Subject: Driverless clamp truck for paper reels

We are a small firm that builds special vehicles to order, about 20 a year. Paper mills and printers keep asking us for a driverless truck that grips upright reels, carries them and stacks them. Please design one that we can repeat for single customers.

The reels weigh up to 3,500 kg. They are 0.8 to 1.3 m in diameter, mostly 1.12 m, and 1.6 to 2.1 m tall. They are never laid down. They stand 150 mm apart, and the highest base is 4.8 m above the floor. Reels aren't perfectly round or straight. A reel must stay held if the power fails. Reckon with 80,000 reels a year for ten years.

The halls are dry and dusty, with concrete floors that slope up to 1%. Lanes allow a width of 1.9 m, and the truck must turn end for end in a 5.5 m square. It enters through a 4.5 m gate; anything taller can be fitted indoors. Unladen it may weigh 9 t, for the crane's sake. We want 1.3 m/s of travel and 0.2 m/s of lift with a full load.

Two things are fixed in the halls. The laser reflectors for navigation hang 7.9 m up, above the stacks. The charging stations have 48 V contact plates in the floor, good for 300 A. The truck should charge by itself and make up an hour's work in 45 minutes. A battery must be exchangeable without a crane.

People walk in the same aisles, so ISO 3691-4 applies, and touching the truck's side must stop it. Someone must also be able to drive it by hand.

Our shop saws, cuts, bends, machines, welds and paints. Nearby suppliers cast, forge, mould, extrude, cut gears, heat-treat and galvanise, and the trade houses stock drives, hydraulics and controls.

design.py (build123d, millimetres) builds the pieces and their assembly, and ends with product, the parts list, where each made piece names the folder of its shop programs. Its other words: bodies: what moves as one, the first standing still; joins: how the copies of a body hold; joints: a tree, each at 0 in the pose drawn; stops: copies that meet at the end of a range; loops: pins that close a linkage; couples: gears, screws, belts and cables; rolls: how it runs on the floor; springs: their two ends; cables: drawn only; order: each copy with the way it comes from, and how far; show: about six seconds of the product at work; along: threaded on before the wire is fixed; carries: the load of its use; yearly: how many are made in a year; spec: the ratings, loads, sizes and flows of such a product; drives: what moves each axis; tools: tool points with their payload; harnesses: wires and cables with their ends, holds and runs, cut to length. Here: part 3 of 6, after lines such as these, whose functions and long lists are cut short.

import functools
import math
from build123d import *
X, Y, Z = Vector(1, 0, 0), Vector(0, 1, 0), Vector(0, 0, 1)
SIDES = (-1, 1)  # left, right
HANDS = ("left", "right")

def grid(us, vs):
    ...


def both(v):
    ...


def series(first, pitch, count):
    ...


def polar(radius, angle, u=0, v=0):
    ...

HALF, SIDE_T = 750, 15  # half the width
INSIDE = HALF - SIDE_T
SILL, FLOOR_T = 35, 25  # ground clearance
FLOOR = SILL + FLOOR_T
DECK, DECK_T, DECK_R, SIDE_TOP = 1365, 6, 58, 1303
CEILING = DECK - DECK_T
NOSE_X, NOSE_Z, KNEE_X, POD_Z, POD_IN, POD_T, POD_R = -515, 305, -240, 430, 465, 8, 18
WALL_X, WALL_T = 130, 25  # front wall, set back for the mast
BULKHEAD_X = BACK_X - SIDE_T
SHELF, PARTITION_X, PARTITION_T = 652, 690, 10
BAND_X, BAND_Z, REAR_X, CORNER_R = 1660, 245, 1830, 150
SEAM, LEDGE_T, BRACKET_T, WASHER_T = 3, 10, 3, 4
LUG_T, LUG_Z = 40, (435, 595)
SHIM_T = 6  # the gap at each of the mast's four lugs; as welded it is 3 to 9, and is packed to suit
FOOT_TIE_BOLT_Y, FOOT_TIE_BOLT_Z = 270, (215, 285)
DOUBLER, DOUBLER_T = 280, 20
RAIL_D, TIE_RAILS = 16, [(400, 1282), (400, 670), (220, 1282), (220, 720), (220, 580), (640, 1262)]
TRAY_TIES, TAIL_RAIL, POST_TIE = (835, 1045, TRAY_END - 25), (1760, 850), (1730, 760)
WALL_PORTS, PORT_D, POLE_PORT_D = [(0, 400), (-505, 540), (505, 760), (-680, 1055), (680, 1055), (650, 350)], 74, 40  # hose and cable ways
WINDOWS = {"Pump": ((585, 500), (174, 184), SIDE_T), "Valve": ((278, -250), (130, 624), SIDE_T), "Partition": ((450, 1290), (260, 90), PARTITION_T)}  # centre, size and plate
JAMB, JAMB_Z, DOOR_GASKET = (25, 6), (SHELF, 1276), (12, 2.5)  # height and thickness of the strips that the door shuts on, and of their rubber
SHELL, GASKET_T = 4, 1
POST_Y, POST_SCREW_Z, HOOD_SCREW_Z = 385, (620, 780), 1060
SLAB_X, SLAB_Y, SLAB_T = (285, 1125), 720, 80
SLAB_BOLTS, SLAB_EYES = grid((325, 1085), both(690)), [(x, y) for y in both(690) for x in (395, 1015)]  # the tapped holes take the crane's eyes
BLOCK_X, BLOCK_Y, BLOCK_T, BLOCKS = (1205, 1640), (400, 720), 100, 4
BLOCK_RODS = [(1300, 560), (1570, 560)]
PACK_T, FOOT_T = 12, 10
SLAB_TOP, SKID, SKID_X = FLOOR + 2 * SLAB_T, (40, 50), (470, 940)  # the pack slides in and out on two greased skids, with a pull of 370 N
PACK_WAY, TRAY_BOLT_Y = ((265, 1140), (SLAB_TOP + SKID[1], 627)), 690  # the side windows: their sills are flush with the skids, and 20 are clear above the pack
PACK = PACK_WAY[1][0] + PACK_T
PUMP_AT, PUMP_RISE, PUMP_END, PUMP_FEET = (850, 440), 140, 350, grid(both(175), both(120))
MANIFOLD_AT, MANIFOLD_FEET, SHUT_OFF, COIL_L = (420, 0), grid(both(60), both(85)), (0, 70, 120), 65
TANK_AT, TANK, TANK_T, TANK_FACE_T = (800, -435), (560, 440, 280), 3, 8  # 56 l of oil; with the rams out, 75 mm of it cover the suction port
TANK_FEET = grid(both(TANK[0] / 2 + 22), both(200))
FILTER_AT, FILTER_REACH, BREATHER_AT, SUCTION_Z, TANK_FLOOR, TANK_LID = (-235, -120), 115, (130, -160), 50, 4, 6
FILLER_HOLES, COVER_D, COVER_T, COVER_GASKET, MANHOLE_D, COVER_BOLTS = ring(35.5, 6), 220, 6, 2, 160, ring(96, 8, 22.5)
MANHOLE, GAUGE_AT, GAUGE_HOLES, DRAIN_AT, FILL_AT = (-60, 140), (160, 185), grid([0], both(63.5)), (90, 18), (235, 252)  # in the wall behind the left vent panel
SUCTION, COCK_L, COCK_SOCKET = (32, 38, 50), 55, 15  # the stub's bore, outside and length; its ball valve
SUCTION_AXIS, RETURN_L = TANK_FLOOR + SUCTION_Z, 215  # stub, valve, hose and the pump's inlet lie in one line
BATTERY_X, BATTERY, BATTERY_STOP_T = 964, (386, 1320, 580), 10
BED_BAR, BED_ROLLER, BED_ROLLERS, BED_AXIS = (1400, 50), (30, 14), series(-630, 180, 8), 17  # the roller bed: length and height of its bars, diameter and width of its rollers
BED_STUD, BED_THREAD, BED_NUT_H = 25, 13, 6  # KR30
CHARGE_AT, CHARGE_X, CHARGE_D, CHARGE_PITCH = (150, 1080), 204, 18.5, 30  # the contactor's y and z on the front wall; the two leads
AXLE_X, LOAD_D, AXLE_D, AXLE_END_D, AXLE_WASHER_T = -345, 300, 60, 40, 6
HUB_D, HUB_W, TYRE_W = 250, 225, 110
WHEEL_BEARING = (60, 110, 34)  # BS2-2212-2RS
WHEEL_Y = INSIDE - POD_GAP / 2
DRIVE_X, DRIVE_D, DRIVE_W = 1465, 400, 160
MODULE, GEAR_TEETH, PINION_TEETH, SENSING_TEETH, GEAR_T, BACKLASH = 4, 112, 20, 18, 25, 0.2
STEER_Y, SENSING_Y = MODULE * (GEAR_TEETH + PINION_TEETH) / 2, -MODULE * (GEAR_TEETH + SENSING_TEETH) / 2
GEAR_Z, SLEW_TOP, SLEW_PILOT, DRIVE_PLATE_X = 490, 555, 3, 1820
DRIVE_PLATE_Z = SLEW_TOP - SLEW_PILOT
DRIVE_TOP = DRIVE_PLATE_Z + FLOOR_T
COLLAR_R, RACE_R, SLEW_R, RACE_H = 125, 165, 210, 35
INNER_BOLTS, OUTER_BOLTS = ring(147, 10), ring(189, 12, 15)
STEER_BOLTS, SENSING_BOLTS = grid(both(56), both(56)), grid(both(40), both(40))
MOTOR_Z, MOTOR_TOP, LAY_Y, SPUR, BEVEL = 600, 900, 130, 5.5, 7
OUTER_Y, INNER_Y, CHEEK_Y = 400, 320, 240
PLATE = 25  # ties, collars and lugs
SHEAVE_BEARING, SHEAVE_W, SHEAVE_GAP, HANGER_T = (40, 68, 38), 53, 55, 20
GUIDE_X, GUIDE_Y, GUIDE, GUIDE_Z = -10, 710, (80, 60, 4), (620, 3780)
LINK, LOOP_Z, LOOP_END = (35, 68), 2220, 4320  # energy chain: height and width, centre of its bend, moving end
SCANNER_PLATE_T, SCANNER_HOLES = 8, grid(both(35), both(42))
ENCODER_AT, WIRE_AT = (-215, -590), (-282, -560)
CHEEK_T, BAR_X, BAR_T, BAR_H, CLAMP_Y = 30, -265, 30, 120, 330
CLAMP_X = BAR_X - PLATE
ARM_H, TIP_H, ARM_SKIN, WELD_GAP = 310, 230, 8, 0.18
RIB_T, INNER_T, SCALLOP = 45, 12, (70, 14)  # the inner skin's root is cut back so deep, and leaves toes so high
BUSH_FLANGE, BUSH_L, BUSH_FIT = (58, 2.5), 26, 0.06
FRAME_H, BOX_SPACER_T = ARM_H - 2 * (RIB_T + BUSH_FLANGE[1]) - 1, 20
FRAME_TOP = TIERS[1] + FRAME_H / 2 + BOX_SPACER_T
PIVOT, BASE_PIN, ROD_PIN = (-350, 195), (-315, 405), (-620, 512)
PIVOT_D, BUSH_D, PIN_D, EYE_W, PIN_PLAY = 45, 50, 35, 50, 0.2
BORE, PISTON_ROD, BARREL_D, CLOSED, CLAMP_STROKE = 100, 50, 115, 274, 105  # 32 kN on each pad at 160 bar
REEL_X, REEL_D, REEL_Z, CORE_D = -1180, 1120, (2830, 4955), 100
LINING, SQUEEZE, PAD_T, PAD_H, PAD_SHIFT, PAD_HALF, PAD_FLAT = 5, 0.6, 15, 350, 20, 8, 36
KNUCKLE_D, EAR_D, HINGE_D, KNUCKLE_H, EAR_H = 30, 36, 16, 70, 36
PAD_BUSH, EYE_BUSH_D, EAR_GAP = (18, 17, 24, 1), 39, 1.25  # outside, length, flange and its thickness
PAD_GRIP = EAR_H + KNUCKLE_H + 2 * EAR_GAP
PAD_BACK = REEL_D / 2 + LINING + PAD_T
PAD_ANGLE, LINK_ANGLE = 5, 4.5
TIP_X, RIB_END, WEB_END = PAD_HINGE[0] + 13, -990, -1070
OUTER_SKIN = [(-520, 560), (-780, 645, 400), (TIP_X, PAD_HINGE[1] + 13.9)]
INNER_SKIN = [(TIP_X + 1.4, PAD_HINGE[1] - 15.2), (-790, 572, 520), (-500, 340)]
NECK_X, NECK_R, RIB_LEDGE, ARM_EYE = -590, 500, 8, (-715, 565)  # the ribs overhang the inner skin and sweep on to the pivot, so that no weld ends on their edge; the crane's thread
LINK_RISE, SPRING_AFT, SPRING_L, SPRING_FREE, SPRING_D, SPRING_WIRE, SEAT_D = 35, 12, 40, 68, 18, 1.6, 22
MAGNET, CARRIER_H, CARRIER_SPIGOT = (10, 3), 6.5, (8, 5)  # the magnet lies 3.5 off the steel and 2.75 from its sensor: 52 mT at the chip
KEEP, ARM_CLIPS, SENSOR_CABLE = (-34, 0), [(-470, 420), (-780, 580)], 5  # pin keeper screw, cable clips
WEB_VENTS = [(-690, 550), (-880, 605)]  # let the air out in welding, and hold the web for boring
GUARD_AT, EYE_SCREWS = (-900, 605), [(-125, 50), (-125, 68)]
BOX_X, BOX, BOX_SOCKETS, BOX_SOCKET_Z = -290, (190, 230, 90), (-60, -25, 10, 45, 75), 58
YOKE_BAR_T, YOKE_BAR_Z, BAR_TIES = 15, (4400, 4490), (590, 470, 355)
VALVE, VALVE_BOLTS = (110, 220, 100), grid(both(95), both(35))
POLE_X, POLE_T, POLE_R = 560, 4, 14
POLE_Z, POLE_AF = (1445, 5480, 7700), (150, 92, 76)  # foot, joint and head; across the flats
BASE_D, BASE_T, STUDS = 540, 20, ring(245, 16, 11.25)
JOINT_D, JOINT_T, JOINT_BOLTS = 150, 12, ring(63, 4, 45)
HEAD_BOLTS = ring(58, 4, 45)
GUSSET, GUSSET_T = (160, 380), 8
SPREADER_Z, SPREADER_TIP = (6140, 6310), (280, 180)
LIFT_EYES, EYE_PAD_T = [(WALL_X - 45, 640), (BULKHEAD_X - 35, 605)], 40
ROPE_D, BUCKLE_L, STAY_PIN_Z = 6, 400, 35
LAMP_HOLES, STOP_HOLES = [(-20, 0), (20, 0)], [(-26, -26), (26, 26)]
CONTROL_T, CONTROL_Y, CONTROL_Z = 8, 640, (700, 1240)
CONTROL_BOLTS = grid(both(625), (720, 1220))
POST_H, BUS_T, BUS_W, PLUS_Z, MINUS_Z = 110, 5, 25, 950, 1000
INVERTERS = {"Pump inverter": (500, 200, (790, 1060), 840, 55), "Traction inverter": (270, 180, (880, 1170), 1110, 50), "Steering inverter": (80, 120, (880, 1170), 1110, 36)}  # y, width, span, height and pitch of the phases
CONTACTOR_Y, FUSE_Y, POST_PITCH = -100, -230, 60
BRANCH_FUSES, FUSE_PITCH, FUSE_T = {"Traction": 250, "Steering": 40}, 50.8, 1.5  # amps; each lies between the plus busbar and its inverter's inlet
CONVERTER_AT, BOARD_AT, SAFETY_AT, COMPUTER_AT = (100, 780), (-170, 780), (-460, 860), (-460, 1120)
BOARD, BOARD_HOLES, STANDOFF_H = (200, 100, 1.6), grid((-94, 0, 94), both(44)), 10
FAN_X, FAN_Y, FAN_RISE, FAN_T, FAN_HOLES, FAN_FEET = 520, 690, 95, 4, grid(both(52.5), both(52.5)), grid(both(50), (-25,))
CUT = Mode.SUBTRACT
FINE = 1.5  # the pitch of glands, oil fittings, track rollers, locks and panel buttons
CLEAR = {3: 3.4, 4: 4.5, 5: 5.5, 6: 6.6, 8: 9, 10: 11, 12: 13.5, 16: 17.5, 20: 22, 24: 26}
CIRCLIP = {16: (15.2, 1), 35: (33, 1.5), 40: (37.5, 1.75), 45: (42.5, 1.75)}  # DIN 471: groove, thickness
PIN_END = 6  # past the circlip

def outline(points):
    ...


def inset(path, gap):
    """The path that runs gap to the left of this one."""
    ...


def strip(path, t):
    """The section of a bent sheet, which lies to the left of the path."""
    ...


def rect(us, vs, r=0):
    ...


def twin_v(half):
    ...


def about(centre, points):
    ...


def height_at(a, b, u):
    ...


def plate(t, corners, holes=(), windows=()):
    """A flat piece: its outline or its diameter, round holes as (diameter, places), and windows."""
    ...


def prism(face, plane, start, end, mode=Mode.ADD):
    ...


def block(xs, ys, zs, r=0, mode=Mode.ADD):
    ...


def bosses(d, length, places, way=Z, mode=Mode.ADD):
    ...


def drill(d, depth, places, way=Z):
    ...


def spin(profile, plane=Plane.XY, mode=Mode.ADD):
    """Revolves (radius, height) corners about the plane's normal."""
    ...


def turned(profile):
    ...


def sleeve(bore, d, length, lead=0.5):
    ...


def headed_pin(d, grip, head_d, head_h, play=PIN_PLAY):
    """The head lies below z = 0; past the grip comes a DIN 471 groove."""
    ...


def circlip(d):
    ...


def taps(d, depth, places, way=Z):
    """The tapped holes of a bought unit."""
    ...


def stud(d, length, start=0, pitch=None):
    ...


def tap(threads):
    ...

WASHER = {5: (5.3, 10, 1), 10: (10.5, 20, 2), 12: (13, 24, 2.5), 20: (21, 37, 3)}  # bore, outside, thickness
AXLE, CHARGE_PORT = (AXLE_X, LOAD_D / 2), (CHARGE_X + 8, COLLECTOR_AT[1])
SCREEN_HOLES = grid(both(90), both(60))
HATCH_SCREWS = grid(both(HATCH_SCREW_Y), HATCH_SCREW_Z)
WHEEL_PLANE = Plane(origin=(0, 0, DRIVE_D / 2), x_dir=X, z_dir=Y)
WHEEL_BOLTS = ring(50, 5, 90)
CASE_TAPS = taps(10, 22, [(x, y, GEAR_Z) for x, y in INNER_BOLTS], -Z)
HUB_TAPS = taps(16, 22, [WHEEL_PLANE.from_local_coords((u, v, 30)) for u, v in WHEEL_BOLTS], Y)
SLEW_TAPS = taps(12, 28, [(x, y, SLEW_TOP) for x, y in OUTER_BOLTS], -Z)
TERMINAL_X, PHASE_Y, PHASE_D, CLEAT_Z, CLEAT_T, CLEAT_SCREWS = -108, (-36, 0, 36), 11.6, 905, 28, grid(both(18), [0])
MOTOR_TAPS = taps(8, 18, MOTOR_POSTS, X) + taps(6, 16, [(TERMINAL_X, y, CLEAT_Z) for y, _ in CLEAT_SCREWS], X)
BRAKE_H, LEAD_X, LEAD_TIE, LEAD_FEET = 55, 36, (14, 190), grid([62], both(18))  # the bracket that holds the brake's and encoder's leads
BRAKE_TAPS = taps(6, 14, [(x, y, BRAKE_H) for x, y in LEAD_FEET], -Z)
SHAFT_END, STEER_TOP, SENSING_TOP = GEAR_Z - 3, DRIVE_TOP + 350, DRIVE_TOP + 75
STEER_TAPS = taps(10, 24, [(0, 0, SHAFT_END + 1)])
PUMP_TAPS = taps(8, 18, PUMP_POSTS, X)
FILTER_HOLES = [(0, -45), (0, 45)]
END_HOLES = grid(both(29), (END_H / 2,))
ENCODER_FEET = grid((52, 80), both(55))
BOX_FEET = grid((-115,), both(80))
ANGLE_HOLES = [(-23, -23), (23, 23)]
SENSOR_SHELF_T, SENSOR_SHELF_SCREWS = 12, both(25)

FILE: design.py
def make_sensor_shelf():
    with BuildPart() as shelf:
        add(plate(SENSOR_SHELF_T, rect((PIVOT[0] - 38, CLAMP_X), both(38), 4), [(4, about((PIVOT[0], 0), grid(both(23), both(23))))]))
        drill(6, 20, [(CLAMP_X, y, SENSOR_SHELF_T / 2) for y in SENSOR_SHELF_SCREWS], -X)
    return shelf.part


def make_chain_bar():
    low, high = YOKE_BAR_Z
    a, b = GUIDE_Y - GUIDE[0] / 2, GUIDE_Y + GUIDE[0] / 2
    return plate(YOKE_BAR_T, [(255, FRAME_TOP), (CLAMP_Y, FRAME_TOP), (CLAMP_Y, low), (a, low, 10), (a, LOOP_END - 250), (b, LOOP_END - 250), (b, high - 50, 20), (b - 50, high, 20), (255, high, 10)],
                 [(CLEAR[5], about((GUIDE_Y, LOOP_END), END_HOLES) + grid(BAR_TIES, (low + 20, high - 20)) + [(-WIRE_AT[1], low + 10)])])  # for the chain's end, cable ties and the encoder's wire


def flanged_bush(d, outside, length, flange, t):
    bore, r, lead = d / 2, (outside + BUSH_FIT) / 2, min(1, t / 2)
    return turned([(bore + lead, -t), (flange / 2, -t), (flange / 2, 0), (r, 0), (r, length - t - lead), (r - lead / 2, length - t), (bore, length - t), (bore, lead - t)])


def make_pivot_bush():  # ISO 3547; its flange bears the arm's and the reel's weight
    return flanged_bush(PIVOT_D, BUSH_D, BUSH_L, *BUSH_FLANGE)


def make_pad_bush():  # ISO 3547
    return flanged_bush(HINGE_D, *PAD_BUSH)


def make_eye_bush():
    return sleeve(PIN_D, EYE_BUSH_D, EYE_W)


PIVOT_END = ARM_H + CIRCLIP[PIVOT_D][1] + PIN_END


def make_pivot_pin():
    with BuildPart() as pin:
        add(headed_pin(PIVOT_D, ARM_H, 86, 10))
        drill(10.2, 10, [(*KEEP, 0)], -Z)
        drill(CARRIER_SPIGOT[0], CARRIER_SPIGOT[1] + 2, [(0, 0, PIVOT_END)], -Z)
    return pin.part


def make_pivot_circlip():
    return circlip(PIVOT_D)


def make_magnet_carrier():
    cup, spigot, end = MAGNET[0] / 2 + 0.05, CARRIER_SPIGOT[0] / 2 - 0.03, CARRIER_H + CARRIER_SPIGOT[1]
    return turned([(0, MAGNET[1]), (cup, MAGNET[1]), (cup, 0), (10, 0), (10, CARRIER_H), (spigot, CARRIER_H), (spigot, end - 0.5), (spigot - 0.5, end), (0, end)])


def make_pin_magnet():
    return plate(MAGNET[1], MAGNET[0])


def make_angle_sensor():
    with BuildPart() as sensor:
        block(both(29), both(29), (0, 4), 5)
        bosses(50, 62, [(0, 0, 0)])
        drill(CLEAR[4], 4, ANGLE_HOLES)
    return sensor.part


def make_rod_pin():
    return headed_pin(PIN_D, ARM_H, 58, 8)


def make_base_pin():
    return headed_pin(PIN_D, EYE_W + 2 + 2 * PLATE, 44, 6)


def make_pad_pin():
    return headed_pin(HINGE_D, PAD_GRIP, 24, 4)


def make_sheave_circlip():
    return circlip(SHEAVE_BEARING[0])


def make_cylinder_circlip():
    return circlip(PIN_D)


def make_pad_circlip():
    return circlip(HINGE_D)


CYLINDER_PORTS = [(66, 69), (102, 76)]  # along the barrel, and above its axis
HOSE_LEVELS = (60, 73)  # between yoke and frame plate
CHECK_BLOCK, TRANSDUCER_Z, TRANSDUCER_L = (55, 115), 72, 26


def make_clamp_barrel():
    """From the base pin along +x."""
    end = CLOSED - 42
    with BuildPart() as barrel:
        spin([(0, 43), (BARREL_D / 2, 43, 6), (BARREL_D / 2, end, 3), (PISTON_ROD / 2 + 0.05, end), (PISTON_ROD / 2 + 0.05, 92 + CLAMP_STROKE), (BORE / 2, 92 + CLAMP_STROKE), (BORE / 2, 60), (0, 60)], Plane.YZ)
        prism(outline([(-33, -33, 32), (45, -33), (45, 33), (-33, 33, 32)]), Plane.XY, *both(EYE_W / 2))
        for zs in ((48, 99), (-99, -48)):  # check valve blocks
            block(CHECK_BLOCK, both(16), zs, 4)
        drill(EYE_BUSH_D, EYE_W, [(0, 0, -EYE_W / 2)])
    return barrel.part


def make_clamp_rod():
    """From the rod pin along -x."""
    with BuildPart() as rod:
        spin([(0, 60 - CLOSED), (BORE / 2 - 0.1, 60 - CLOSED), (BORE / 2 - 0.1, 92 - CLOSED), (PISTON_ROD / 2, 92 - CLOSED), (PISTON_ROD / 2, -38), (20, -34), (20, -20), (0, -20)], Plane.YZ)
        bosses(66, EYE_W, [(0, 0, -EYE_W / 2)])
        drill(EYE_BUSH_D, EYE_W, [(0, 0, -EYE_W / 2)])
    return rod.part


def make_grip_transducer():  # it reads the oil that the check valve shuts in
    return turned([(0, 0), (8, 0), (8, TRANSDUCER_L, 2), (0, TRANSDUCER_L)])


def make_clamp_valve():
    deep, wide, high = VALVE
    with BuildPart() as valve:
        block((-70, 0), both(wide / 2), both(high / 2))
        bosses(42, deep - 70, [(-70, y, 0) for y in (-55, 0, 55)], -X)
        drill(CLEAR[8], 70, [(0, y, z) for y, z in VALVE_BOLTS], -X)
    return valve.part


def make_reel_ranger():
    """It looks toward -x; the screw of its foot is at the origin."""
    with BuildPart() as ranger:
        block((-22, 10), both(10), (0, 4), 3)
        block((-22, -18), both(10), (0, 60))
        block((-41, -9), both(22), (58, 118), 4)
        prism(outline(rect(both(14), (68, 110), 4)), Plane.YZ, -41, -40, CUT)
        drill(CLEAR[6], 4, [(0, 0)])
    return ranger.part


def make_box_spacer():
    x, y = BOX_FEET[1]
    return plate(BOX_SPACER_T, rect((x - 15, x + 15), both(y + 15), 5), [(CLEAR[6], BOX_FEET)])


def make_junction_box():
    deep, wide, high = BOX
    with BuildPart() as box:
        block(both(deep / 2), both(wide / 2), (0, high - 14), 8)
        block(both(deep / 2 + 1), both(wide / 2 + 1), (high - 14, high), 9)
        fillet(box.edges().group_by(Axis.Z)[-1], 3)
        corners = grid(both(deep / 2 - 12), both(wide / 2 - 12))  # the lid's captive screws
        drill(11, 4, [(x, y, high) for x, y in corners], -Z)
        bosses(8, 3, [(x, y, high - 4) for x, y in corners])
        block((-125, -deep / 2), both(95), (0, 4))
        for s in SIDES:
            bosses(18, 8, [(x, s * wide / 2, BOX_SOCKET_Z) for x in BOX_SOCKETS], Y * s)
        drill(CLEAR[6], 4, BOX_FEET)
    return box.part


# ---- Arms and pads: drawn for the right side, about the middle of a tier
def pad_plane(angle, radius):
    """Looks outward from the reel's centre, so many degrees behind the pad's hinge."""
    out = Vector(polar(1, 90 - PAD_ANGLE - angle))
    return Plane(origin=X * REEL_X + out * radius, x_dir=out.cross(Z), z_dir=out)


def pad_path(radius):
    reach = radius * math.tan(math.radians(PAD_HALF)) + PAD_FLAT
    corner = polar(radius / math.cos(math.radians(PAD_HALF)), 90 - PAD_ANGLE, REEL_X)
    return [polar(reach, 180 - PAD_ANGLE + PAD_HALF, *corner), (*corner, radius), polar(reach, -PAD_ANGLE - PAD_HALF, *corner)]


LINK_SEAT = pad_plane(LINK_ANGLE, PAD_BACK)
SPRING_SEAT = Plane(pad_plane(PAD_HALF, PAD_BACK).location * Pos(SPRING_AFT, 0, 0))
LINK_X, SPRING_X = LINK_SEAT.origin.X + 4, SPRING_SEAT.origin.X + 6


def arm_skin(path, t, windows):
    with BuildPart() as skin:
        prism(strip(path, t), Plane.XY, *both(ARM_H / 2))
        tip, corner = (Vector(p[:2]) for p in (min(path), path[1]))
        face = Plane(origin=tip, x_dir=corner - tip, z_dir=(corner - tip).cross(Z))
        for s in SIDES:
            prism(outline([(0, s * TIP_H / 2), (12, s * TIP_H / 2), (100, s * ARM_H / 2), (0, s * ARM_H / 2)]), face, *both(t), CUT)
        for x, wide, high in windows:
            prism(outline(rect((x - TIP_X - wide / 2, x - TIP_X + wide / 2), both(high / 2), 5)), face, *both(t), CUT)
    return skin.part


def make_arm_outer_skin():
    return arm_skin(OUTER_SKIN, ARM_SKIN, [(LINK_X + 2, 40, 62)])


def make_arm_inner_skin():
    """It stands between the ribs, and its scalloped root lets the welds run out softly."""
    tip, corner, root = (Vector(p[:2]) for p in INNER_SKIN)
    front, back = (Plane(origin=edge, x_dir=corner - edge, z_dir=(corner - edge).cross(Z)) for edge in (tip, root))
    half, (deep, toe) = ARM_H / 2 - RIB_T, SCALLOP
    with BuildPart() as skin:
        add(arm_skin(INNER_SKIN, INNER_T, [(LINK_X - 2, 28, 20), (SPRING_X, 34, 26)]))
        for s in SIDES:
            prism(outline(rect((RIB_END - tip.X - 0.5, -tip.X), (s * half, s * ARM_H))), front, *both(HALF), CUT)
        prism(outline(twin_v([(0, half - toe), (deep, half - toe - deep / 2, 50)])), back, *both(INNER_T), CUT)
    return skin.part


def rib_edges(outer_from, inner_from, end, gap):
    """The edges of a rib that follow the two skins: out along the outer one, back along the inner."""
    a, b, c = inset(OUTER_SKIN, ARM_SKIN + WELD_GAP)
    d, e, f = inset(INNER_SKIN, gap)
    return [(outer_from, height_at(a, b, outer_from)), b, (end, height_at(b, c, end)), (end, height_at(d, e, end)), (*e[:2], e[2] - 10), (inner_from, height_at(e, f, inner_from))]


def make_arm_rib():
    x, y = PIVOT
    *edges, neck = rib_edges(-520, NECK_X, RIB_END, -RIB_LEDGE)
    root = [(*neck, NECK_R), (x - 38, y - 66, 48), (x + 56, y - 44, 48), (-355, 360, 200), (-470, 520, 80)]
    with BuildPart() as rib:
        add(plate(RIB_T, edges + root, [(PIVOT_D, [PIVOT]), (PIN_D, [ROD_PIN]), (10, [ARM_EYE, *about(PIVOT, [KEEP])])]))
        for z, way in ((0, Z), (RIB_T, -Z)):  # either face may look outward
            drill(5, 14, [(u, v, z) for u, v in ARM_CLIPS], way)
    return rib.part


def make_rod_lug():  # it runs on as a web between the skins
    x, y = ROD_PIN
    return plate(PLATE, rib_edges(-680, -625, WEB_END, INNER_T + WELD_GAP) + [(x + 25, y - 40, 20), (x + 48, y + 26, 28)], [(PIN_D, [ROD_PIN]), (CLEAR[5], WEB_VENTS)])


def make_arm_knuckle():
    return sleeve(PAD_BUSH[0], KNUCKLE_D, KNUCKLE_H)


def make_pad_ear():
    return sleeve(HINGE_D, EAR_D, EAR_H)


SKIN_INSIDE = [Vector(p[:2]) for p in inset(OUTER_SKIN, ARM_SKIN)[1:]]
SEAT_PLANE = SPRING_SEAT.offset(SPRING_L)
SEAT_MITRE = Plane(SEAT_PLANE.location.inverse() * Plane(origin=SKIN_INSIDE[0], z_dir=(SKIN_INSIDE[1] - SKIN_INSIDE[0]).cross(Z)).location)


def make_spring_seat():
    with BuildPart() as seat:
        bosses(SEAT_D, 40, [(0, 0, 0)])
        split(bisect_by=SEAT_MITRE, keep=Keep.BOTTOM)
    return seat.part


def make_pad_spring():
    return sleeve(SPRING_D - 2 * SPRING_WIRE, SPRING_D, SPRING_L, 0)


def pad_sheet(radius, t):
    with BuildPart() as sheet:
        prism(strip(pad_path(radius), t), Plane.XY, *both(PAD_H / 2))
        fillet([e for e in sheet.edges() if abs(e.length - t) < 0.01], 30)
    return sheet.part


def make_pad():
    with BuildPart() as pad:
        add(pad_sheet(PAD_BACK - PAD_T, PAD_T))
        for seat in (LINK_SEAT, SPRING_SEAT):  # two rows, so that one pad serves both tiers
            drill(8, PAD_T + 2, [seat.origin + seat.z_dir + Z * z for z in both(PAD_SHIFT)], -seat.z_dir)
    return pad.part


def make_pad_facing():
    return pad_sheet(REEL_D / 2, LINING)


def make_link_sleeve():
    return sleeve(8.5, 14, LINK_RISE, 0.3)


def make_link_plate():
    return plate(WASHER_T, rect(both(13), both(24), 3), [(8.5, [(0, 0)])])


def make_sensor_guard():
    return plate(ARM_SKIN, [(0, 0), (0, 28, 5), (-100, 80, 10), (-140, 80, 5), (-140, 58), (-170, 58, 4), (-170, 36, 4), (-90, 36, 8), (-60, 0)], [(3, EYE_SCREWS)])


def make_reel_sensor():
    with BuildPart() as sensor:
        block((-132, -108), (43, 75), (0, 12), 2)
        drill(3.2, 12, EYE_SCREWS)
    return sensor.part


def make_cable_clip():
    with BuildPart() as clip:
        block(both(6), (-6, 12), (0, 1.5))
        bosses(9, 12, [(-6, 12, 4.5)], X)
        drill(SENSOR_CABLE, 12, [(-6, 12, 4.5)], X)
        drill(CLEAR[5], 2, [(0, 0)])
    return clip.part


def make_paper_reel():
    return sleeve(CORE_D, REEL_D + 2 * SQUEEZE, REEL_Z[1] - REEL_Z[0], 3)


# ---- Pole
LOWER_POLE = (POLE_Z[0], POLE_Z[1] - JOINT_T)
UPPER_POLE = (POLE_Z[1] + JOINT_T, POLE_Z[2])


def pole_half(z):
    """Half the pole's width across the flats."""
    span, flats = (LOWER_POLE, POLE_AF[:2]) if z < POLE_Z[1] else (UPPER_POLE, POLE_AF[1:])
    return height_at(*zip(span, flats), z) / 2


def pole_shell(span):
    """Half of a tapered octagon; two are welded along their seams."""
    def taper(wall):
        with BuildPart() as solid:
            block(both(100), both(100), (0, span[1] - span[0]))
            slope = (pole_half(span[0]) - pole_half(span[1])) / (span[1] - span[0])
            for a in series(0, 45, 8):
                split(bisect_by=Plane(origin=polar(pole_half(span[0]) - wall, a), z_dir=(*polar(1, a), slope)), keep=Keep.BOTTOM)
            fillet([e for e in solid.edges() if e.length > 1000], POLE_R - wall)
        return solid.part

    with BuildPart() as shell:
        add(taper(0))
        add(taper(POLE_T), mode=CUT)
        split(bisect_by=Plane.ZX)
    return shell.part


def make_lower_pole_shell():
    return pole_shell(LOWER_POLE)


def make_upper_pole_shell():
    return pole_shell(UPPER_POLE)


def make_pole_base():
    return plate(BASE_T, BASE_D, [(CLEAR[16], STUDS), (60, [(0, 0)])])


def make_pole_gusset():
    foot, top = (pole_half(POLE_Z[0] + z) + WELD_GAP for z in (0, GUSSET[1]))
    return plate(GUSSET_T, [(foot, 0), (foot + GUSSET[0], 0), (foot + GUSSET[0], 20), (top + 12, GUSSET[1]), (top, GUSSET[1])])


def make_pole_flange():
    return plate(JOINT_T, JOINT_D, [(CLEAR[10], JOINT_BOLTS), (50, [(0, 0)])])


def make_pole_head():
    return plate(JOINT_T, JOINT_D, [(CLEAR[6], HEAD_BOLTS), (50, [(0, 0)])])


SPREADER_ROOT = Vector(polar(pole_half(SPREADER_Z[0]) + 1.1, 45))
SPREADER = Vector(SPREADER_TIP) - SPREADER_ROOT


def make_spreader_arm():
    high, tip = SPREADER_Z[1] - SPREADER_Z[0], round(SPREADER.length)
    return plate(GUSSET_T, [(0, 0), (25, 0), (tip + 20, high - 42, 10), (tip + 20, high, 10), (0, high)], [(14, [(tip, high - 22)])])


def make_stay_eye():
    with BuildPart() as eye:
        spin([(0, -20), (6, -20), (6, 0), (14, 0), (14, 5), (0, 5)])
        prism(outline([(-8, 5), (8, 5), (17, STAY_PIN_Z + 15, 13), (-17, STAY_PIN_Z + 15, 13)]), Plane.XZ, *both(8.8))
        drill(10.2, 20, [(0, -10, STAY_PIN_Z)], Y)
    return eye.part


def make_lifting_eye():  # EN 1677-1; ring and captive bolt as one
    with BuildPart() as eye:
        spin([(0, -36), (12, -36), (12, 0), (24, 0), (24, 10), (14, 20), (0, 20)])
        with Locations(Location((0, 0, 45), (90, 0, 0))):
            Torus(33, 9)
    return eye.part


BUCKLE_TAPS = taps(10, 8, [(0, -9, 0)], -Y)


def make_turnbuckle():
    """From the pin of its jaw up to its eye."""
    with BuildPart() as buckle:
        prism(outline(rect(both(12), (-13, 45), 10)), Plane.XZ, -17, 17)
        block(both(13), both(9), (-14, 30), mode=CUT)
        prism(outline(rect(both(17), (110, 300), 12)), Plane.XZ, -8, 8)
        prism(outline(rect(both(9), (132, 278), 4)), Plane.XZ, -8, 8, CUT)
        bosses(12, 130, [(0, 0, 40), (0, 0, BUCKLE_L - 165)])
        with Locations(Location((0, 0, BUCKLE_L - 18), (90, 0, 0))):
            Torus(18, 6.5)
        drill(10.5, 8, [(0, 9, 0)], Y)
        tap(BUCKLE_TAPS)
    return buckle.part


def make_rope_clip():
    with BuildPart() as clip:
        block((-8, 9), both(14), both(7), 4)
        bosses(9, 14, [(9, y, 0) for y in both(8)], X)
        drill(ROPE_D, 14, [(0, 0, -7)])
    return clip.part


# ---- Sensors, lamps and buttons
NAV_TAPS = taps(6, 12, HEAD_BOLTS)
SCANNER_TAPS = taps(5, 12, SCANNER_HOLES)
SCREEN_TAPS = taps(4, 10, SCREEN_HOLES)


def make_navigation_scanner():
    with BuildPart() as scanner:
        block(both(58), both(60), (0, 140), 14)
        spin([(0, 140), (52, 140), (52, 222, 12), (0, 222)])
        tap(NAV_TAPS)
    return scanner.part


def make_scanner_housing():
    """It looks toward -x."""
    with BuildPart() as housing:
        prism(outline([(-52, -51, 30), (52, -51, 6), (52, 51, 6), (-52, 51, 30)]), Plane.XY, 0, 85)
        bosses(102, 12, [(0, 0, 140)])
        block((42, 51), both(10), (85, 141))
        tap(SCANNER_TAPS)
    return housing.part


def make_scanner_window():
    return turned([(0, 85), (36, 85), (41, 140), (0, 140)])

def make_wire_encoder():
    with BuildPart() as encoder:
        block((-20, 92), both(66), (0, 6), 5)
        prism(outline(rect((-58, 58), (6, 126), 22)), Plane.XZ, -45, 15)
        bosses(84, 50, [(0, -15, 66)], -Y)
        block((WIRE_AT[0] - ENCODER_AT[0] - 10, -50), (18, 42), (60, 120), 4)
        drill(CLEAR[6], 6, ENCODER_FEET)
    return encoder.part


def make_stop_box():
    with BuildPart() as box:
        block(both(34), both(34), (0, 53), 5)
        fillet(box.edges().group_by(Axis.Z)[-1], 2)
        drill(CLEAR[4], 53, STOP_HOLES)
        drill(8, 47, [(u, v, 6) for u, v in STOP_HOLES])
    return box.part


MUSHROOM = [(14.5, 0), (14.5, 11), (9, 11), (9, 20), (20, 20), (20, 39, 9), (0, 39)]


def make_stop_button():
    return turned([(0, 0), *MUSHROOM])


def panel_device(head):
    """For a 22 mm panel hole, IEC 60947-5-1."""
    return turned([(0, -35), (11, -35), (11, 0), *head])


def make_desk_stop_button():
    return panel_device(MUSHROOM)


def make_key_switch():
    with BuildPart() as switch:
        add(panel_device([(14.5, 0), (14.5, 14, 2), (0, 14)]))
        prism(outline(rect(both(11), (12, 42), 6)), Plane.XZ, -1.5, 1.5)
    return switch.part


def make_joystick():
    return panel_device([(26, 0), (26, 6), (9, 35), (7, 55), (17, 105, 8), (0, 108)])


def make_panel_nut():
    return sleeve(22, 30, 6)


def make_aerial():
    return turned([(0, -22), (8, -22), (8, 0), (25, 0), (25, 75, 5), (0, 75)])


def make_aerial_gasket():
    return sleeve(16.5, 50, GASKET_T, 0)


def make_sealing_washer():
    return sleeve(6.4, 14, GASKET_T, 0)


def make_lamp_stand():
    with BuildPart() as stand:
        spin([(0, 0), (27, 0), (27, 6), (10, 6), (10, 72), (26, 76), (26, 100), (0, 100)])
        drill(CLEAR[4], 6, LAMP_HOLES)
    return stand.part


def make_red_lamp():
    return turned(rect((0, 26), (100, 155)))


def make_amber_lamp():
    return turned([(0, 155), (24, 155), (24, 162), (26, 162), (26, 215), (0, 215)])


def make_lamp_cap():
    return turned([(0, 215), (26, 215), (26, 232, 4), (0, 232)])


def make_display():
    with BuildPart() as display:
        block(both(105), both(75), (0, 35), 8)
        block(both(80), both(50), (34, 35), mode=CUT)
        tap(SCREEN_TAPS)
    return display.part


# ---- Control plate: units are drawn with x toward the vehicle's left, y up and z off the plate
CASES = {"Converter": (CONVERTER_AT, (160, 90, 60)), "Safety controller": (SAFETY_AT, (260, 230, 70)), "Vehicle computer": (COMPUTER_AT, (260, 150, 70))}
BASE_FLANGE, SOCKET_H = 9, 8
SOCKETS = {"Converter": [*grid(series(-60, 40, 4), [0]), (-40, 32)], "Vehicle computer": grid(series(-80, 40, 5), [0]),
           "Safety controller": grid(series(-100, 40, 6), both(30)) + grid(series(-100, 40, 6), [90]) + grid(series(-60, 40, 4), [-90]),
           "Pump inverter": [(-60, -20), (-60, 115)], "Traction inverter": [(-50, -115), (50, -115), (-70, 30), (-25, 30), (55, 30)],
           "Steering inverter": [(-35, -115), (35, -115), (-45, 30), (0, 30), (42, 30)]}  # from the unit's centre


def case_feet(wide, high):
    return grid(both(wide / 2 - 10), both(high / 2 + 9))


def inverter_posts(name):
    y, _, _, phases, pitch = INVERTERS[name]
    fused = [(y, PLUS_Z - FUSE_PITCH)] * (name.split()[0] in BRANCH_FUSES)  # the inlet; the post under the busbar is then only a support
    return [(y, PLUS_Z), (y, MINUS_Z), *[(y + k * pitch, phases) for k in (-1, 0, 1)], *fused]


SWITCHGEAR = {"Line contactor": CONTACTOR_Y, "Main fuse": FUSE_Y}
CASES |= {name: ((y, sum(span) / 2), (wide, span[1] - span[0], POST_H - 15)) for name, (y, wide, span, *_) in INVERTERS.items()}
CASES |= {name: ((y, PLUS_Z), (100, 50, POST_H - 15)) for name, y in SWITCHGEAR.items()}
POSTS = {name: inverter_posts(name) for name in INVERTERS} | {name: [(y + v, PLUS_Z) for v in both(POST_PITCH / 2)] for name, y in SWITCHGEAR.items()}
CASE_FEET = [p for centre, size in CASES.values() for p in about(centre, case_feet(*size[:2]))]
CHARGE_FEET = about(CHARGE_AT, case_feet(*CASES["Line contactor"][1][:2]))
BUS_Y = [v[0] for v in INVERTERS.values()]
BUSBARS = {"Plus busbar": (PLUS_Z, BUS_Y + [CONTACTOR_Y + POST_PITCH / 2]), "Minus busbar": (MINUS_Z, BUS_Y), "Fuse link": (PLUS_Z, [CONTACTOR_Y - POST_PITCH / 2, FUSE_Y + POST_PITCH / 2])}


def post_taps(name):
    y, z = CASES[name][0]
    return taps(8, 20, [(y - u, v - z, POST_H + BUS_T * (k > 4)) for k, (u, v) in enumerate(POSTS.get(name, []))], -Z)


def control_case(name):
    wide, high, deep = CASES[name][1]
    with BuildPart() as case:
        block(both(wide / 2), both(high / 2), (0, deep), 6)
        fillet(case.edges().group_by(Axis.Z)[-1], 3)
        block(both(wide / 2), both(high / 2 + 18), (0, BASE_FLANGE), 6)
        if name in INVERTERS:  # cooling fins
            with BuildSketch(Plane.YZ):
                with Locations((0, 26)), GridLocations(20, 1, 12, 1):
                    Rectangle(12, 30)
            extrude(amount=wide / 2, both=True, mode=CUT)
        drill(CLEAR[6], BASE_FLANGE, case_feet(wide, high))
        if name in SOCKETS:
            bosses(16, SOCKET_H, [(-y, z, deep) for y, z in SOCKETS[name]])
        if name in POSTS:
            bosses(20, 15 + BUS_T, [t["from"] for t in post_taps(name)], -Z)
            tap(post_taps(name))
    return case.part


def make_pump_inverter():
    return control_case("Pump inverter")


def make_traction_inverter():
    return control_case("Traction inverter")


def make_steering_inverter():
    return control_case("Steering inverter")


def make_line_contactor():
    return control_case("Line contactor")


def make_main_fuse():
    return control_case("Main fuse")


def make_branch_fuse():
    """From the busbar's bolt along -y."""
    with BuildPart() as fuse:
        block(both(8), (-FUSE_PITCH - 9, 9), (0, FUSE_T), 2)
        block(both(9.5), (14 - FUSE_PITCH, -14), (-4, 7), 2)
        drill(8.6, FUSE_T, [(0, 0), (0, -FUSE_PITCH)])
    return fuse.part


def make_converter():
    return control_case("Converter")


def make_safety_controller():
    return control_case("Safety controller")


def make_vehicle_computer():
    return control_case("Vehicle computer")


def make_control_plate():
    return plate(CONTROL_T, rect(both(CONTROL_Y), CONTROL_Z, 8), [(CLEAR[8], CONTROL_BOLTS), (6, CASE_FEET), (3, about(BOARD_AT, BOARD_HOLES))])


def busbar(name):
    z, posts = BUSBARS[name]
    return plate(BUS_T, rect((min(posts) - 15, max(posts) + 15), (z - BUS_W / 2, z + BUS_W / 2), 3), [(CLEAR[8], grid(posts, [z]))])


def make_plus_busbar():
    return busbar("Plus busbar")


def make_minus_busbar():
    return busbar("Minus busbar")


def make_fuse_link():
    return busbar("Fuse link")


def make_interface_board():
    return plate(BOARD[2], rect(both(BOARD[0] / 2), both(BOARD[1] / 2)), [(3.2, BOARD_HOLES)])


STANDOFF_TAPS = taps(3, 7, [(0, 0, STANDOFF_H)], -Z)


def make_board_standoff():
    with BuildPart() as standoff:
        with BuildSketch():
            RegularPolygon(2.75, 6, major_radius=False)
        extrude(amount=STANDOFF_H)
        bosses(3, 6, [(0, 0, 0)], -Z)
        tap(STANDOFF_TAPS)
    return standoff.part


def make_fan_bracket():
    with BuildPart() as bracket:
        prism(strip([(-40, 0), (0, 0, 2 * FAN_T), (0, FAN_RISE + 68)], FAN_T), Plane.YZ, -68, 68)
        drill(114, FAN_T, [(0, 0, FAN_RISE)], -Y)
        drill(4, FAN_T, [(u, 0, FAN_RISE + v) for u, v in FAN_HOLES], -Y)
        drill(CLEAR[6], FAN_T, FAN_FEET)
    return bracket.part


def make_fan():
    with BuildPart() as fan:
        with BuildSketch():
            RectangleRounded(120, 120, 6)
            Circle(57, mode=CUT)
            Circle(22)
            with PolarLocations(39, 7):
                Rectangle(44, 8, rotation=20)
        extrude(amount=25)
        drill(CLEAR[4], 25, FAN_HOLES)
    return fan.part


# ---- The parts list: what each piece is, where its copies lie, what they move with, and how they are joined
PIECES, PLACES, BODIES, JOINS = {}, {}, {"chassis": []}, []
S355, S235, SHEET = "structural steel S355", "mild steel S235", "steel DC01"
GREY, RED, BLACK, ZINC, YELLOW = "#c9ccce paint", "#c41e1e paint", "#1d1e20 paint", "zinc steel", "#e8b81c plastic"


def every(name):
    return [f"{name}-{k + 1}" for k in range(len(PLACES[name]))] if name in PLACES else [name]


def share(name, k, among):
    """The copies that belong to the k-th of so many like groups."""
    copies = every(name)
    return copies[k * len(copies) // among:(k + 1) * len(copies) // among]


def listed(name, entry, places, body):
    PIECES[name], PLACES[name] = entry, places
    bodies = [body] if isinstance(body, str) else body
    for k, owner in enumerate(bodies):
        BODIES.setdefault(owner, []).extend(share(name, k, len(bodies)))


def join(kind, name, *others):
    """Joins like groups of copies, in their order."""
    for other in others:
        a, b = every(name), every(other)
        count = max(len(a), len(b))
        JOINS.extend([a[k * len(a) // count], b[k * len(b) // count], kind] for k in range(count))


def made(name, material, finish, places, body="chassis", weld=(), **more):
    listed(name, {"folder": name.lower().replace(" ", "_"), "material": material, "finish": finish, **more}, places, body)
    join("weld", name, *weld)  # MAG fillets


def bought(name, what, finish, grams, places, body="chassis", material="steel", **more):
    listed(name, {"bought": what, "material": material, "finish": finish, "grams": grams, **more}, places, body)


def screws(name, what, places, body="chassis"):
    listed(name, {"bought": what}, places, body)  # class 8.8, on mast and clamp 10.9; in tapped holes with thread locker


def washers(name, d, places, body="chassis"):
    """Lists the washers, and gives the seats on top of them."""
    screws(name, f"ISO7089 M{d}", places, body)
    return [place * Pos(0, 0, WASHER[d][2]) for place in places]


def at(point, up=Z, right=None):
    up = Vector(up)
    return Plane(origin=point, z_dir=up, x_dir=right or (Y.cross(up) if abs(up.Y) < 0.9 else X)).location


def on(frames, points, z=0, down=False):
    return [frame * Pos(u, v, z) * Rot(180 * down, 0, 0) for frame in frames for u, v in points]


def level(z, x=0, y=0):
    return [Pos(x, y, z)]


def across(x, z=0):
    return [at((x, 0, z), X, Y)]


def pair(outer, t, x=0, z=0):
    """A plate drawn in x and z, on both sides, with its outer face at this y."""
    return [at((x, y, z), -Y) for y in (t - outer, outer)]


def flipped(z, t):
    """A level plate drawn on the right, and turned over for the left."""
    return [Pos(0, 0, z + t) * Rot(180, 0, 0), Pos(0, 0, z)]


def sideways(points, y, inward=False):
    return [at((x, s * y, z), Y * (-s if inward else s)) for s in SIDES for x, z in points]


def handed(name):
    return [f"{hand} {name}" for hand in HANDS]


def mirrored(points):
    return [(x, s * y) for s in SIDES for x, y in points]


HERE, ORIGIN = [Pos()], [(0, 0)]

# Chassis
made("Floor", S355, GREY, level(SILL))
made("Front wall", S355, GREY, across(WALL_X), weld=["Floor"])
made("Bulkhead", S355, GREY, across(BULKHEAD_X), weld=["Floor"])
made("Shelf", S355, GREY, level(SHELF - SIDE_T), weld=["Front wall", "Bulkhead"])
made("Battery guide", S235, GREY, [at((BATTERY_X + s * (BATTERY[0] / 2 + 2.5), 0, SHELF), Z, X * -s) for s in SIDES], weld=["Shelf"])
made("Partition", S355, GREY, across(PARTITION_X), weld=["Shelf"])
made("Cable tray", SHEET, GREY, HERE, weld=["Partition", "Bulkhead"])
made("Side plate", S355, GREY, pair(HALF, SIDE_T), weld=["Floor", "Front wall", "Bulkhead", "Shelf", "Partition"])
made("Tie rail", S235, GREY, [at((x, -INSIDE, z), Y) for x, z in TIE_RAILS], weld=["Side plate-1", "Side plate-2"])
made("Door jamb", S235, GREY, [pair(INSIDE, JAMB[1], 0, z)[k] for k in (0, 1) for z in JAMB_Z])
join("weld", "Shelf", "Door jamb-1", "Door jamb-3")
for k in (1, 2):
    join("weld", f"Side plate-{k}", f"Door jamb-{2 * k}")
made("Pod plate", S355, GREY, pair(POD_IN + SIDE_T, SIDE_T), weld=["Front wall"])
made("Left pod top", S235, GREY, level(0, 0, -WHEEL_Y), weld=["Side plate-1", "Pod plate-1"])
made("Right pod top", S235, GREY, level(0, 0, WHEEL_Y), weld=["Side plate-2", "Pod plate-2"])
made("Left pillar", S235, GREY, HERE, weld=["Side plate-1", "Left pod top"])
made("Right pillar", S235, GREY, HERE, weld=["Side plate-2", "Right pod top"])
made("Mast lug", S355, GREY, pair(OUTER_Y - SHIM_T, LUG_T), weld=["Front wall"])
made("Foot lug", S355, GREY, pair(FOOT_TIE_BOLT_Y + LUG_T / 2, LUG_T), weld=["Front wall"])
made("Deck", S235, GREY, HERE, weld=["Side plate", "Front wall", "Bulkhead"])
made("Deck doubler", S355, GREY, level(CEILING - DOUBLER_T, POLE_X), weld=["Deck"])
made("Eye pad", S355, GREY, flipped(CEILING - EYE_PAD_T, EYE_PAD_T), weld=["Deck", "Bulkhead"])
made("Front eye pad", S355, GREY, PLACES["Eye pad"], weld=["Deck", "Front wall"])
made("Tail floor", S355, GREY, level(SILL), weld=["Bulkhead", "Side plate"])
made("Drive wall", S355, GREY, pair(POST_Y, SIDE_T), weld=["Bulkhead", "Tail floor"])
made("Drive plate", S355, GREY, flipped(DRIVE_PLATE_Z, FLOOR_T)[:1], weld=["Bulkhead", "Drive wall"])
made("Tail post", S235, GREY, pair(POST_Y, SIDE_T), weld=["Drive plate"])
made("Tail rail", S235, GREY, [at((TAIL_RAIL[0], SIDE_T - POST_Y, TAIL_RAIL[1]), Y)], weld=["Tail post"])
made("Hatch post", S235, GREY, [at((REAR_X - SIDE_T, 0, 0), -X, -Y), *across(REAR_X - 2 * SIDE_T)], weld=["Tail floor", "Drive plate"])
made("Left tail band", S235, GREY, HERE, weld=["Side plate-1", "Tail floor", "Hatch post-1"])
made("Right tail band", S235, GREY, HERE, weld=["Side plate-2", "Tail floor", "Hatch post-2"])
made("Apron", S235, GREY, HERE, weld=["Left tail band", "Right tail band", "Side plate"])
made("Wheel hatch", S235, GREY, across(REAR_X - SIDE_T))
screws("Hatch bolt", "ISO4017 M10x20", on(PLACES["Wheel hatch"], HATCH_SCREWS, POD_T))
made("Hood ledge", S235, GREY, level(DECK - SHELL - LEDGE_T), weld=["Bulkhead"])
for edging, what, grams, places, plates in [
        ("Port grommet", "rubber grommet for a 74 hole in 25 plate", 25, on(PLACES["Front wall"], WALL_PORTS), ["Front wall"] * len(WALL_PORTS)),
        ("Shelf grommet", "rubber grommet for a 74 hole in 15 plate", 18, on(PLACES["Shelf"], [CHARGE_PORT]), ["Shelf"]),
        ("Pole grommet", "rubber grommet for a 40 hole in 6 plate", 6, level(CEILING, POLE_X), ["Deck"]),
        ("Pump window trim", "rubber edge trim for 15 plate, 680 long", 45, PLACES["Shelf"], ["Shelf"]), ("Valve window trim", "rubber edge trim for 15 plate, 1475 long", 95, PLACES["Shelf"], ["Shelf"]),
        ("Partition window trim", "rubber edge trim for 10 plate, 665 long", 35, on(PLACES["Partition"], grid((-2 * WINDOWS["Partition"][0][0], 0), [0])), ["Partition"] * 2)]:
    bought(edging, what, "black rubber", grams, places, material="rubber NBR")
    for copy, holder in zip(every(edging), plates):
        join("snap", copy, holder)
made("Ballast slab", S235, BLACK, [Pos(0, 0, z) for z in series(FLOOR, SLAB_T, 2)])
made("Ballast block", S235, BLACK, [flipped(z, BLOCK_T)[k] for k in (0, 1) for z in series(FLOOR, BLOCK_T, BLOCKS)])
screws("Slab bolt", "ISO4017 M20x180", on(level(SLAB_TOP), SLAB_BOLTS))
screws("Ballast rod", "ROD M20x450", on(level(SILL + 452), mirrored(BLOCK_RODS)))
screws("Ballast nut", "ISO7040 M20", washers("Ballast washer", 20, on(level(FLOOR + BLOCKS * BLOCK_T), mirrored(BLOCK_RODS))))

# Load wheels
AXLES, LOAD_WHEELS = sideways([AXLE], WHEEL_Y), handed("load wheel")
WHEEL_BEARINGS = [axle * Pos(0, 0, z) for axle in AXLES for z in (-HUB_W / 2, HUB_W / 2 - WHEEL_BEARING[2])]
made("Load axle", "alloy steel 42CrMo4", "blackened steel", sideways([AXLE], POD_IN))
made("Axle washer", S235, GREY, sideways([AXLE], POD_IN, True))
screws("Axle screw", "ISO4017 M16x35", sideways([AXLE], POD_IN - AXLE_WASHER_T, True))
made("Load hub", "steel C45", "blackened steel", AXLES, LOAD_WHEELS)
made("Wheel spacer", "steel C45", "blackened steel", [axle * Rot(a, 0, 0) * Pos(0, 0, HUB_W / 2) for axle in AXLES for a in (180, 0)])
# The tyres' bands go on with 0.38 of interference; band and tread are drawn as one piece, stretched to the hub
bought("Load tyre", "press-on polyurethane tyre 300 x 110 on a steel band, bore 249.7 before pressing", "#8a4a1c plastic", 5200, [axle * Pos(0, 0, z) for axle in AXLES for z in (-HUB_W / 2, HUB_W / 2 - TYRE_W)], LOAD_WHEELS)
bought("Wheel bearing inner", "sealed spherical roller bearing BS2-2212-2RS, 60 x 110 x 34", "steel", 450, WHEEL_BEARINGS)
bought("Wheel bearing outer", "sealed spherical roller bearing BS2-2212-2RS, 60 x 110 x 34", "steel", 700, WHEEL_BEARINGS, LOAD_WHEELS)
join("press", "Load hub", "Load tyre", "Wheel bearing outer")

# Drive and steering
DRIVE, STEER, SENSING = level(0, DRIVE_X), level(0, DRIVE_X, STEER_Y), level(0, DRIVE_X, SENSING_Y)
IN_MESH = [STEER[0] * Rot(0, 0, 180 / PINION_TEETH)]
GEARBOX = "upright wheel drive: spur and bevel gearbox 38.5:1 with induction motor 48 V 7 kW, spring brake 24 V 60 Nm and safety encoder with two outputs"
SERVO = "servo motor 48 V 1.5 kW with planetary gearbox 70:1 for 450 Nm and 1000 Nm of tilt, brake and absolute encoder"
bought("Gear case", GEARBOX, "dark grey paint", 72000, DRIVE, "drive unit", "cast iron", threads=CASE_TAPS)
bought("Output shaft", GEARBOX, "steel", 14000, DRIVE, "drive wheel", threads=HUB_TAPS)
bought("Lay shaft", GEARBOX, "steel", 9500, level(0, DRIVE_X, LAY_Y), "lay shaft")
bought("Traction stator", GEARBOX, "aluminium", 36000, DRIVE, "drive unit", threads=MOTOR_TAPS)
bought("Traction rotor", GEARBOX, "steel", 20000, DRIVE, "traction rotor")
bought("Traction brake", GEARBOX, ZINC, 6500, level(MOTOR_TOP, DRIVE_X), "drive unit", threads=BRAKE_TAPS)
bought("Traction encoder", GEARBOX, "black plastic", 250, level(MOTOR_TOP + BRAKE_H, DRIVE_X), "drive unit", "aluminium")
bought("Phase cleat", "cable cleat with phase barriers for three leads of 50 mm2", "black plastic", 60, [at((DRIVE_X + TERMINAL_X, 0, CLEAT_Z), -X, Y)], "drive unit", "PA6")
screws("Cleat screw", "ISO4762 M6x40", on(PLACES["Phase cleat"], CLEAT_SCREWS, CLEAT_T), "drive unit")
made("Lead bracket", SHEET, ZINC, PLACES["Traction encoder"], "drive unit")
screws("Lead bracket screw", "ISO4762 M6x12", on(PLACES["Lead bracket"], LEAD_FEET, BRACKET_T), "drive unit")
bought("Drive rim", "drive wheel 400 x 160, polyurethane on iron", "dark grey paint", 30000, DRIVE, "drive wheel", "cast iron")
bought("Drive tyre", "drive wheel 400 x 160, polyurethane on iron", "#8a4a1c plastic", 8800, DRIVE, "drive wheel", "polyurethane")
screws("Wheel bolt", "ISO4017 M16x40", on([DRIVE[0] * WHEEL_PLANE.location], WHEEL_BOLTS, 10, True), "drive wheel")
made("Steering gear", "steel C45", "blackened steel", level(GEAR_Z, DRIVE_X), "drive unit")
bought("Slewing inner ring", "sealed four-point slewing bearing 250 x 420 x 40", "steel", 9500, DRIVE, "drive unit")
bought("Slewing outer ring", "sealed four-point slewing bearing 250 x 420 x 40", "steel", 14000, DRIVE, threads=SLEW_TAPS)
screws("Inner ring screw", "ISO4762 M10x80", on(DRIVE, INNER_BOLTS, GEAR_Z + GEAR_T + RACE_H), "drive unit")
screws("Outer ring screw", "ISO4762 M12x45", on(DRIVE, OUTER_BOLTS, DRIVE_TOP))
bought("Steering motor", SERVO, "black paint", 21000, STEER)
bought("Steering shaft", SERVO, "steel", 3300, IN_MESH, "steering pinion", threads=STEER_TAPS)
made("Steering pinion", "alloy steel 42CrMo4", "blackened steel", on(IN_MESH, ORIGIN, SHAFT_END), "steering pinion")
made("Pinion washer", S235, ZINC, on(STEER, ORIGIN, SHAFT_END, True), "steering pinion")
screws("Pinion screw", "ISO4017 M10x25", on(STEER, ORIGIN, SHAFT_END - WASHER_T, True), "steering pinion")
screws("Steering motor screw", "ISO4762 M10x30", on(STEER, STEER_BOLTS, DRIVE_TOP + 12))
ANGLE_ENCODER = "absolute safety encoder 24 V, two channels, with measuring pinion module 4, 18 teeth"
bought("Steering encoder", ANGLE_ENCODER, "aluminium", 700, SENSING, material="aluminium")
bought("Encoder pinion", ANGLE_ENCODER, "black plastic", 150, SENSING, "encoder pinion", "acetal (POM)")
screws("Steering encoder screw", "ISO4762 M6x20", on(SENSING, SENSING_BOLTS, DRIVE_TOP + 6))

# Power pack and battery
PUMP, MANIFOLD, TANK_BASE = level(PACK, *PUMP_AT), level(PACK, *MANIFOLD_AT), level(PACK, *TANK_AT)
TANK_TOP = TANK_FLOOR + TANK[2] + TANK_LID
made("Pack skid", S235, GREY, on(level(SLAB_TOP), grid(SKID_X, [0])), weld=["Side plate-1", "Side plate-2"])
made("Pack tray", S235, BLACK, level(PACK - PACK_T))
screws("Tray bolt", "ISO4017 M12x35", washers("Tray washer", 12, on(level(PACK), mirrored(grid(SKID_X, [TRAY_BOLT_Y])))))
bought("Pump motor", "pump set: induction motor 48 V 18 kW S3 with gear pump 25 cm3, 60 l/min", "black paint", 62000, PUMP, threads=PUMP_TAPS)
bought("Gear pump", "pump set: induction motor 48 V 18 kW S3 with gear pump 25 cm3, 60 l/min", "aluminium", 7000, PUMP, material="aluminium")
bought("Manifold", "valve manifold 24 V: lift, proportional seated lowering, safety shut-off and clamp valves, relief 160 bar, load pressure sensor", ZINC, 21000, MANIFOLD)
made("Tank floor", S235, BLACK, TANK_BASE)
made("Tank port wall", S235, BLACK, on(TANK_BASE, ORIGIN, TANK_FLOOR), weld=["Tank floor"])
made("Tank wall", S235, BLACK, [TANK_BASE[0] * at((0, TANK_FACE_T - TANK[1] / 2, TANK_FLOOR), -Y)], weld=["Tank floor", "Tank port wall"])
made("Tank gasket", "rubber NBR", "black rubber", on(PLACES["Tank wall"], [MANHOLE], TANK_FACE_T))
made("Tank cover", S235, BLACK, on(PLACES["Tank gasket"], ORIGIN, 0.8 * COVER_GASKET))
screws("Tank cover bolt", "ISO4017 M6x16", on(PLACES["Tank cover"], COVER_BOLTS, COVER_T))  # with thread sealant
GAUGE = "oil level gauge, 127 between its two hollow M10 bolts"
bought("Level gauge", GAUGE, "clear", 110, on(PLACES["Tank wall"], [GAUGE_AT], TANK_FACE_T), material="PA6")
bought("Gauge bolt", GAUGE, ZINC, 25, on(PLACES["Level gauge"], GAUGE_HOLES, 18), threads=stud(10, 30, 16))
bought("Drain cock", "drain cock M16 x 1.5 with hose stem", "brass", 120, on(PLACES["Tank wall"], [DRAIN_AT], TANK_FACE_T), material="brass", threads=stud(16, 10, pitch=FINE))  # it points out of the window, 34 above the sill
bought("Fill coupling", "flat-face coupling plug ISO 16028 DN12, with M22 x 1.5 stud", ZINC, 170, on(PLACES["Tank wall"], [FILL_AT], TANK_FACE_T), threads=stud(22, 12, pitch=FINE))
made("Suction stub", S235, BLACK, [at((PUMP_AT[0], TANK_AT[1] + TANK[1] / 2, PACK + TANK_FLOOR + SUCTION_Z), Y)], weld=["Tank port wall"])
bought("Suction valve", "ball valve DN32 for 38 mm tube, with hose stem", ZINC, 900, on(PLACES["Suction stub"], ORIGIN, SUCTION[2]))
join("crimp", "Suction stub", "Suction valve")  # a cutting ring under a union nut
made("Tank lid", S235, BLACK, on(TANK_BASE, ORIGIN, TANK_TOP - TANK_LID), weld=["Tank wall", "Tank port wall"])
made("Return tube", S235, "steel", on(PLACES["Tank lid"], [FILTER_AT], -RETURN_L), weld=["Tank lid"])
FILTER = "tank-mounted spin-on return filter 10 micron, 100 l/min"
bought("Return filter", FILTER, "aluminium", 900, on(TANK_BASE, [FILTER_AT], TANK_TOP), material="aluminium")
bought("Filter can", FILTER, "white paint", 600, on(PLACES["Return filter"], [(-FILTER_REACH, 0)]))
bought("Breather", "flanged tank breather with bayonet cap, for a 52 hole", "chrome", 200, on(TANK_BASE, [BREATHER_AT], TANK_TOP))
screws("Breather screw", "ISO4762 M5x10", on(PLACES["Breather"], FILLER_HOLES, 3))
screws("Filter screw", "ISO4762 M6x16", on(PLACES["Return filter"], FILTER_HOLES, 10))
screws("Pack bolt", "ISO4017 M10x20", on(PUMP, PUMP_FEET, FOOT_T) + on(MANIFOLD, MANIFOLD_FEET, FOOT_T))
screws("Tank bolt", "ISO4762 M10x16", washers("Tank washer", 10, on(TANK_BASE, TANK_FEET, TANK_FLOOR)))
BED = [guide * at((0, y, BED_AXIS), X, Z) for guide in PLACES["Battery guide"] for y in BED_ROLLERS]  # to change the battery, the plug is pulled, the left stop lifted out and the battery rolled onto a trolley
bought("Bed roller stud", "sealed stud track roller KR30, 30 x 14, M12 x 1.5", "steel", 45, BED, threads=stud(12, BED_STUD, BED_STUD - BED_THREAD, FINE))
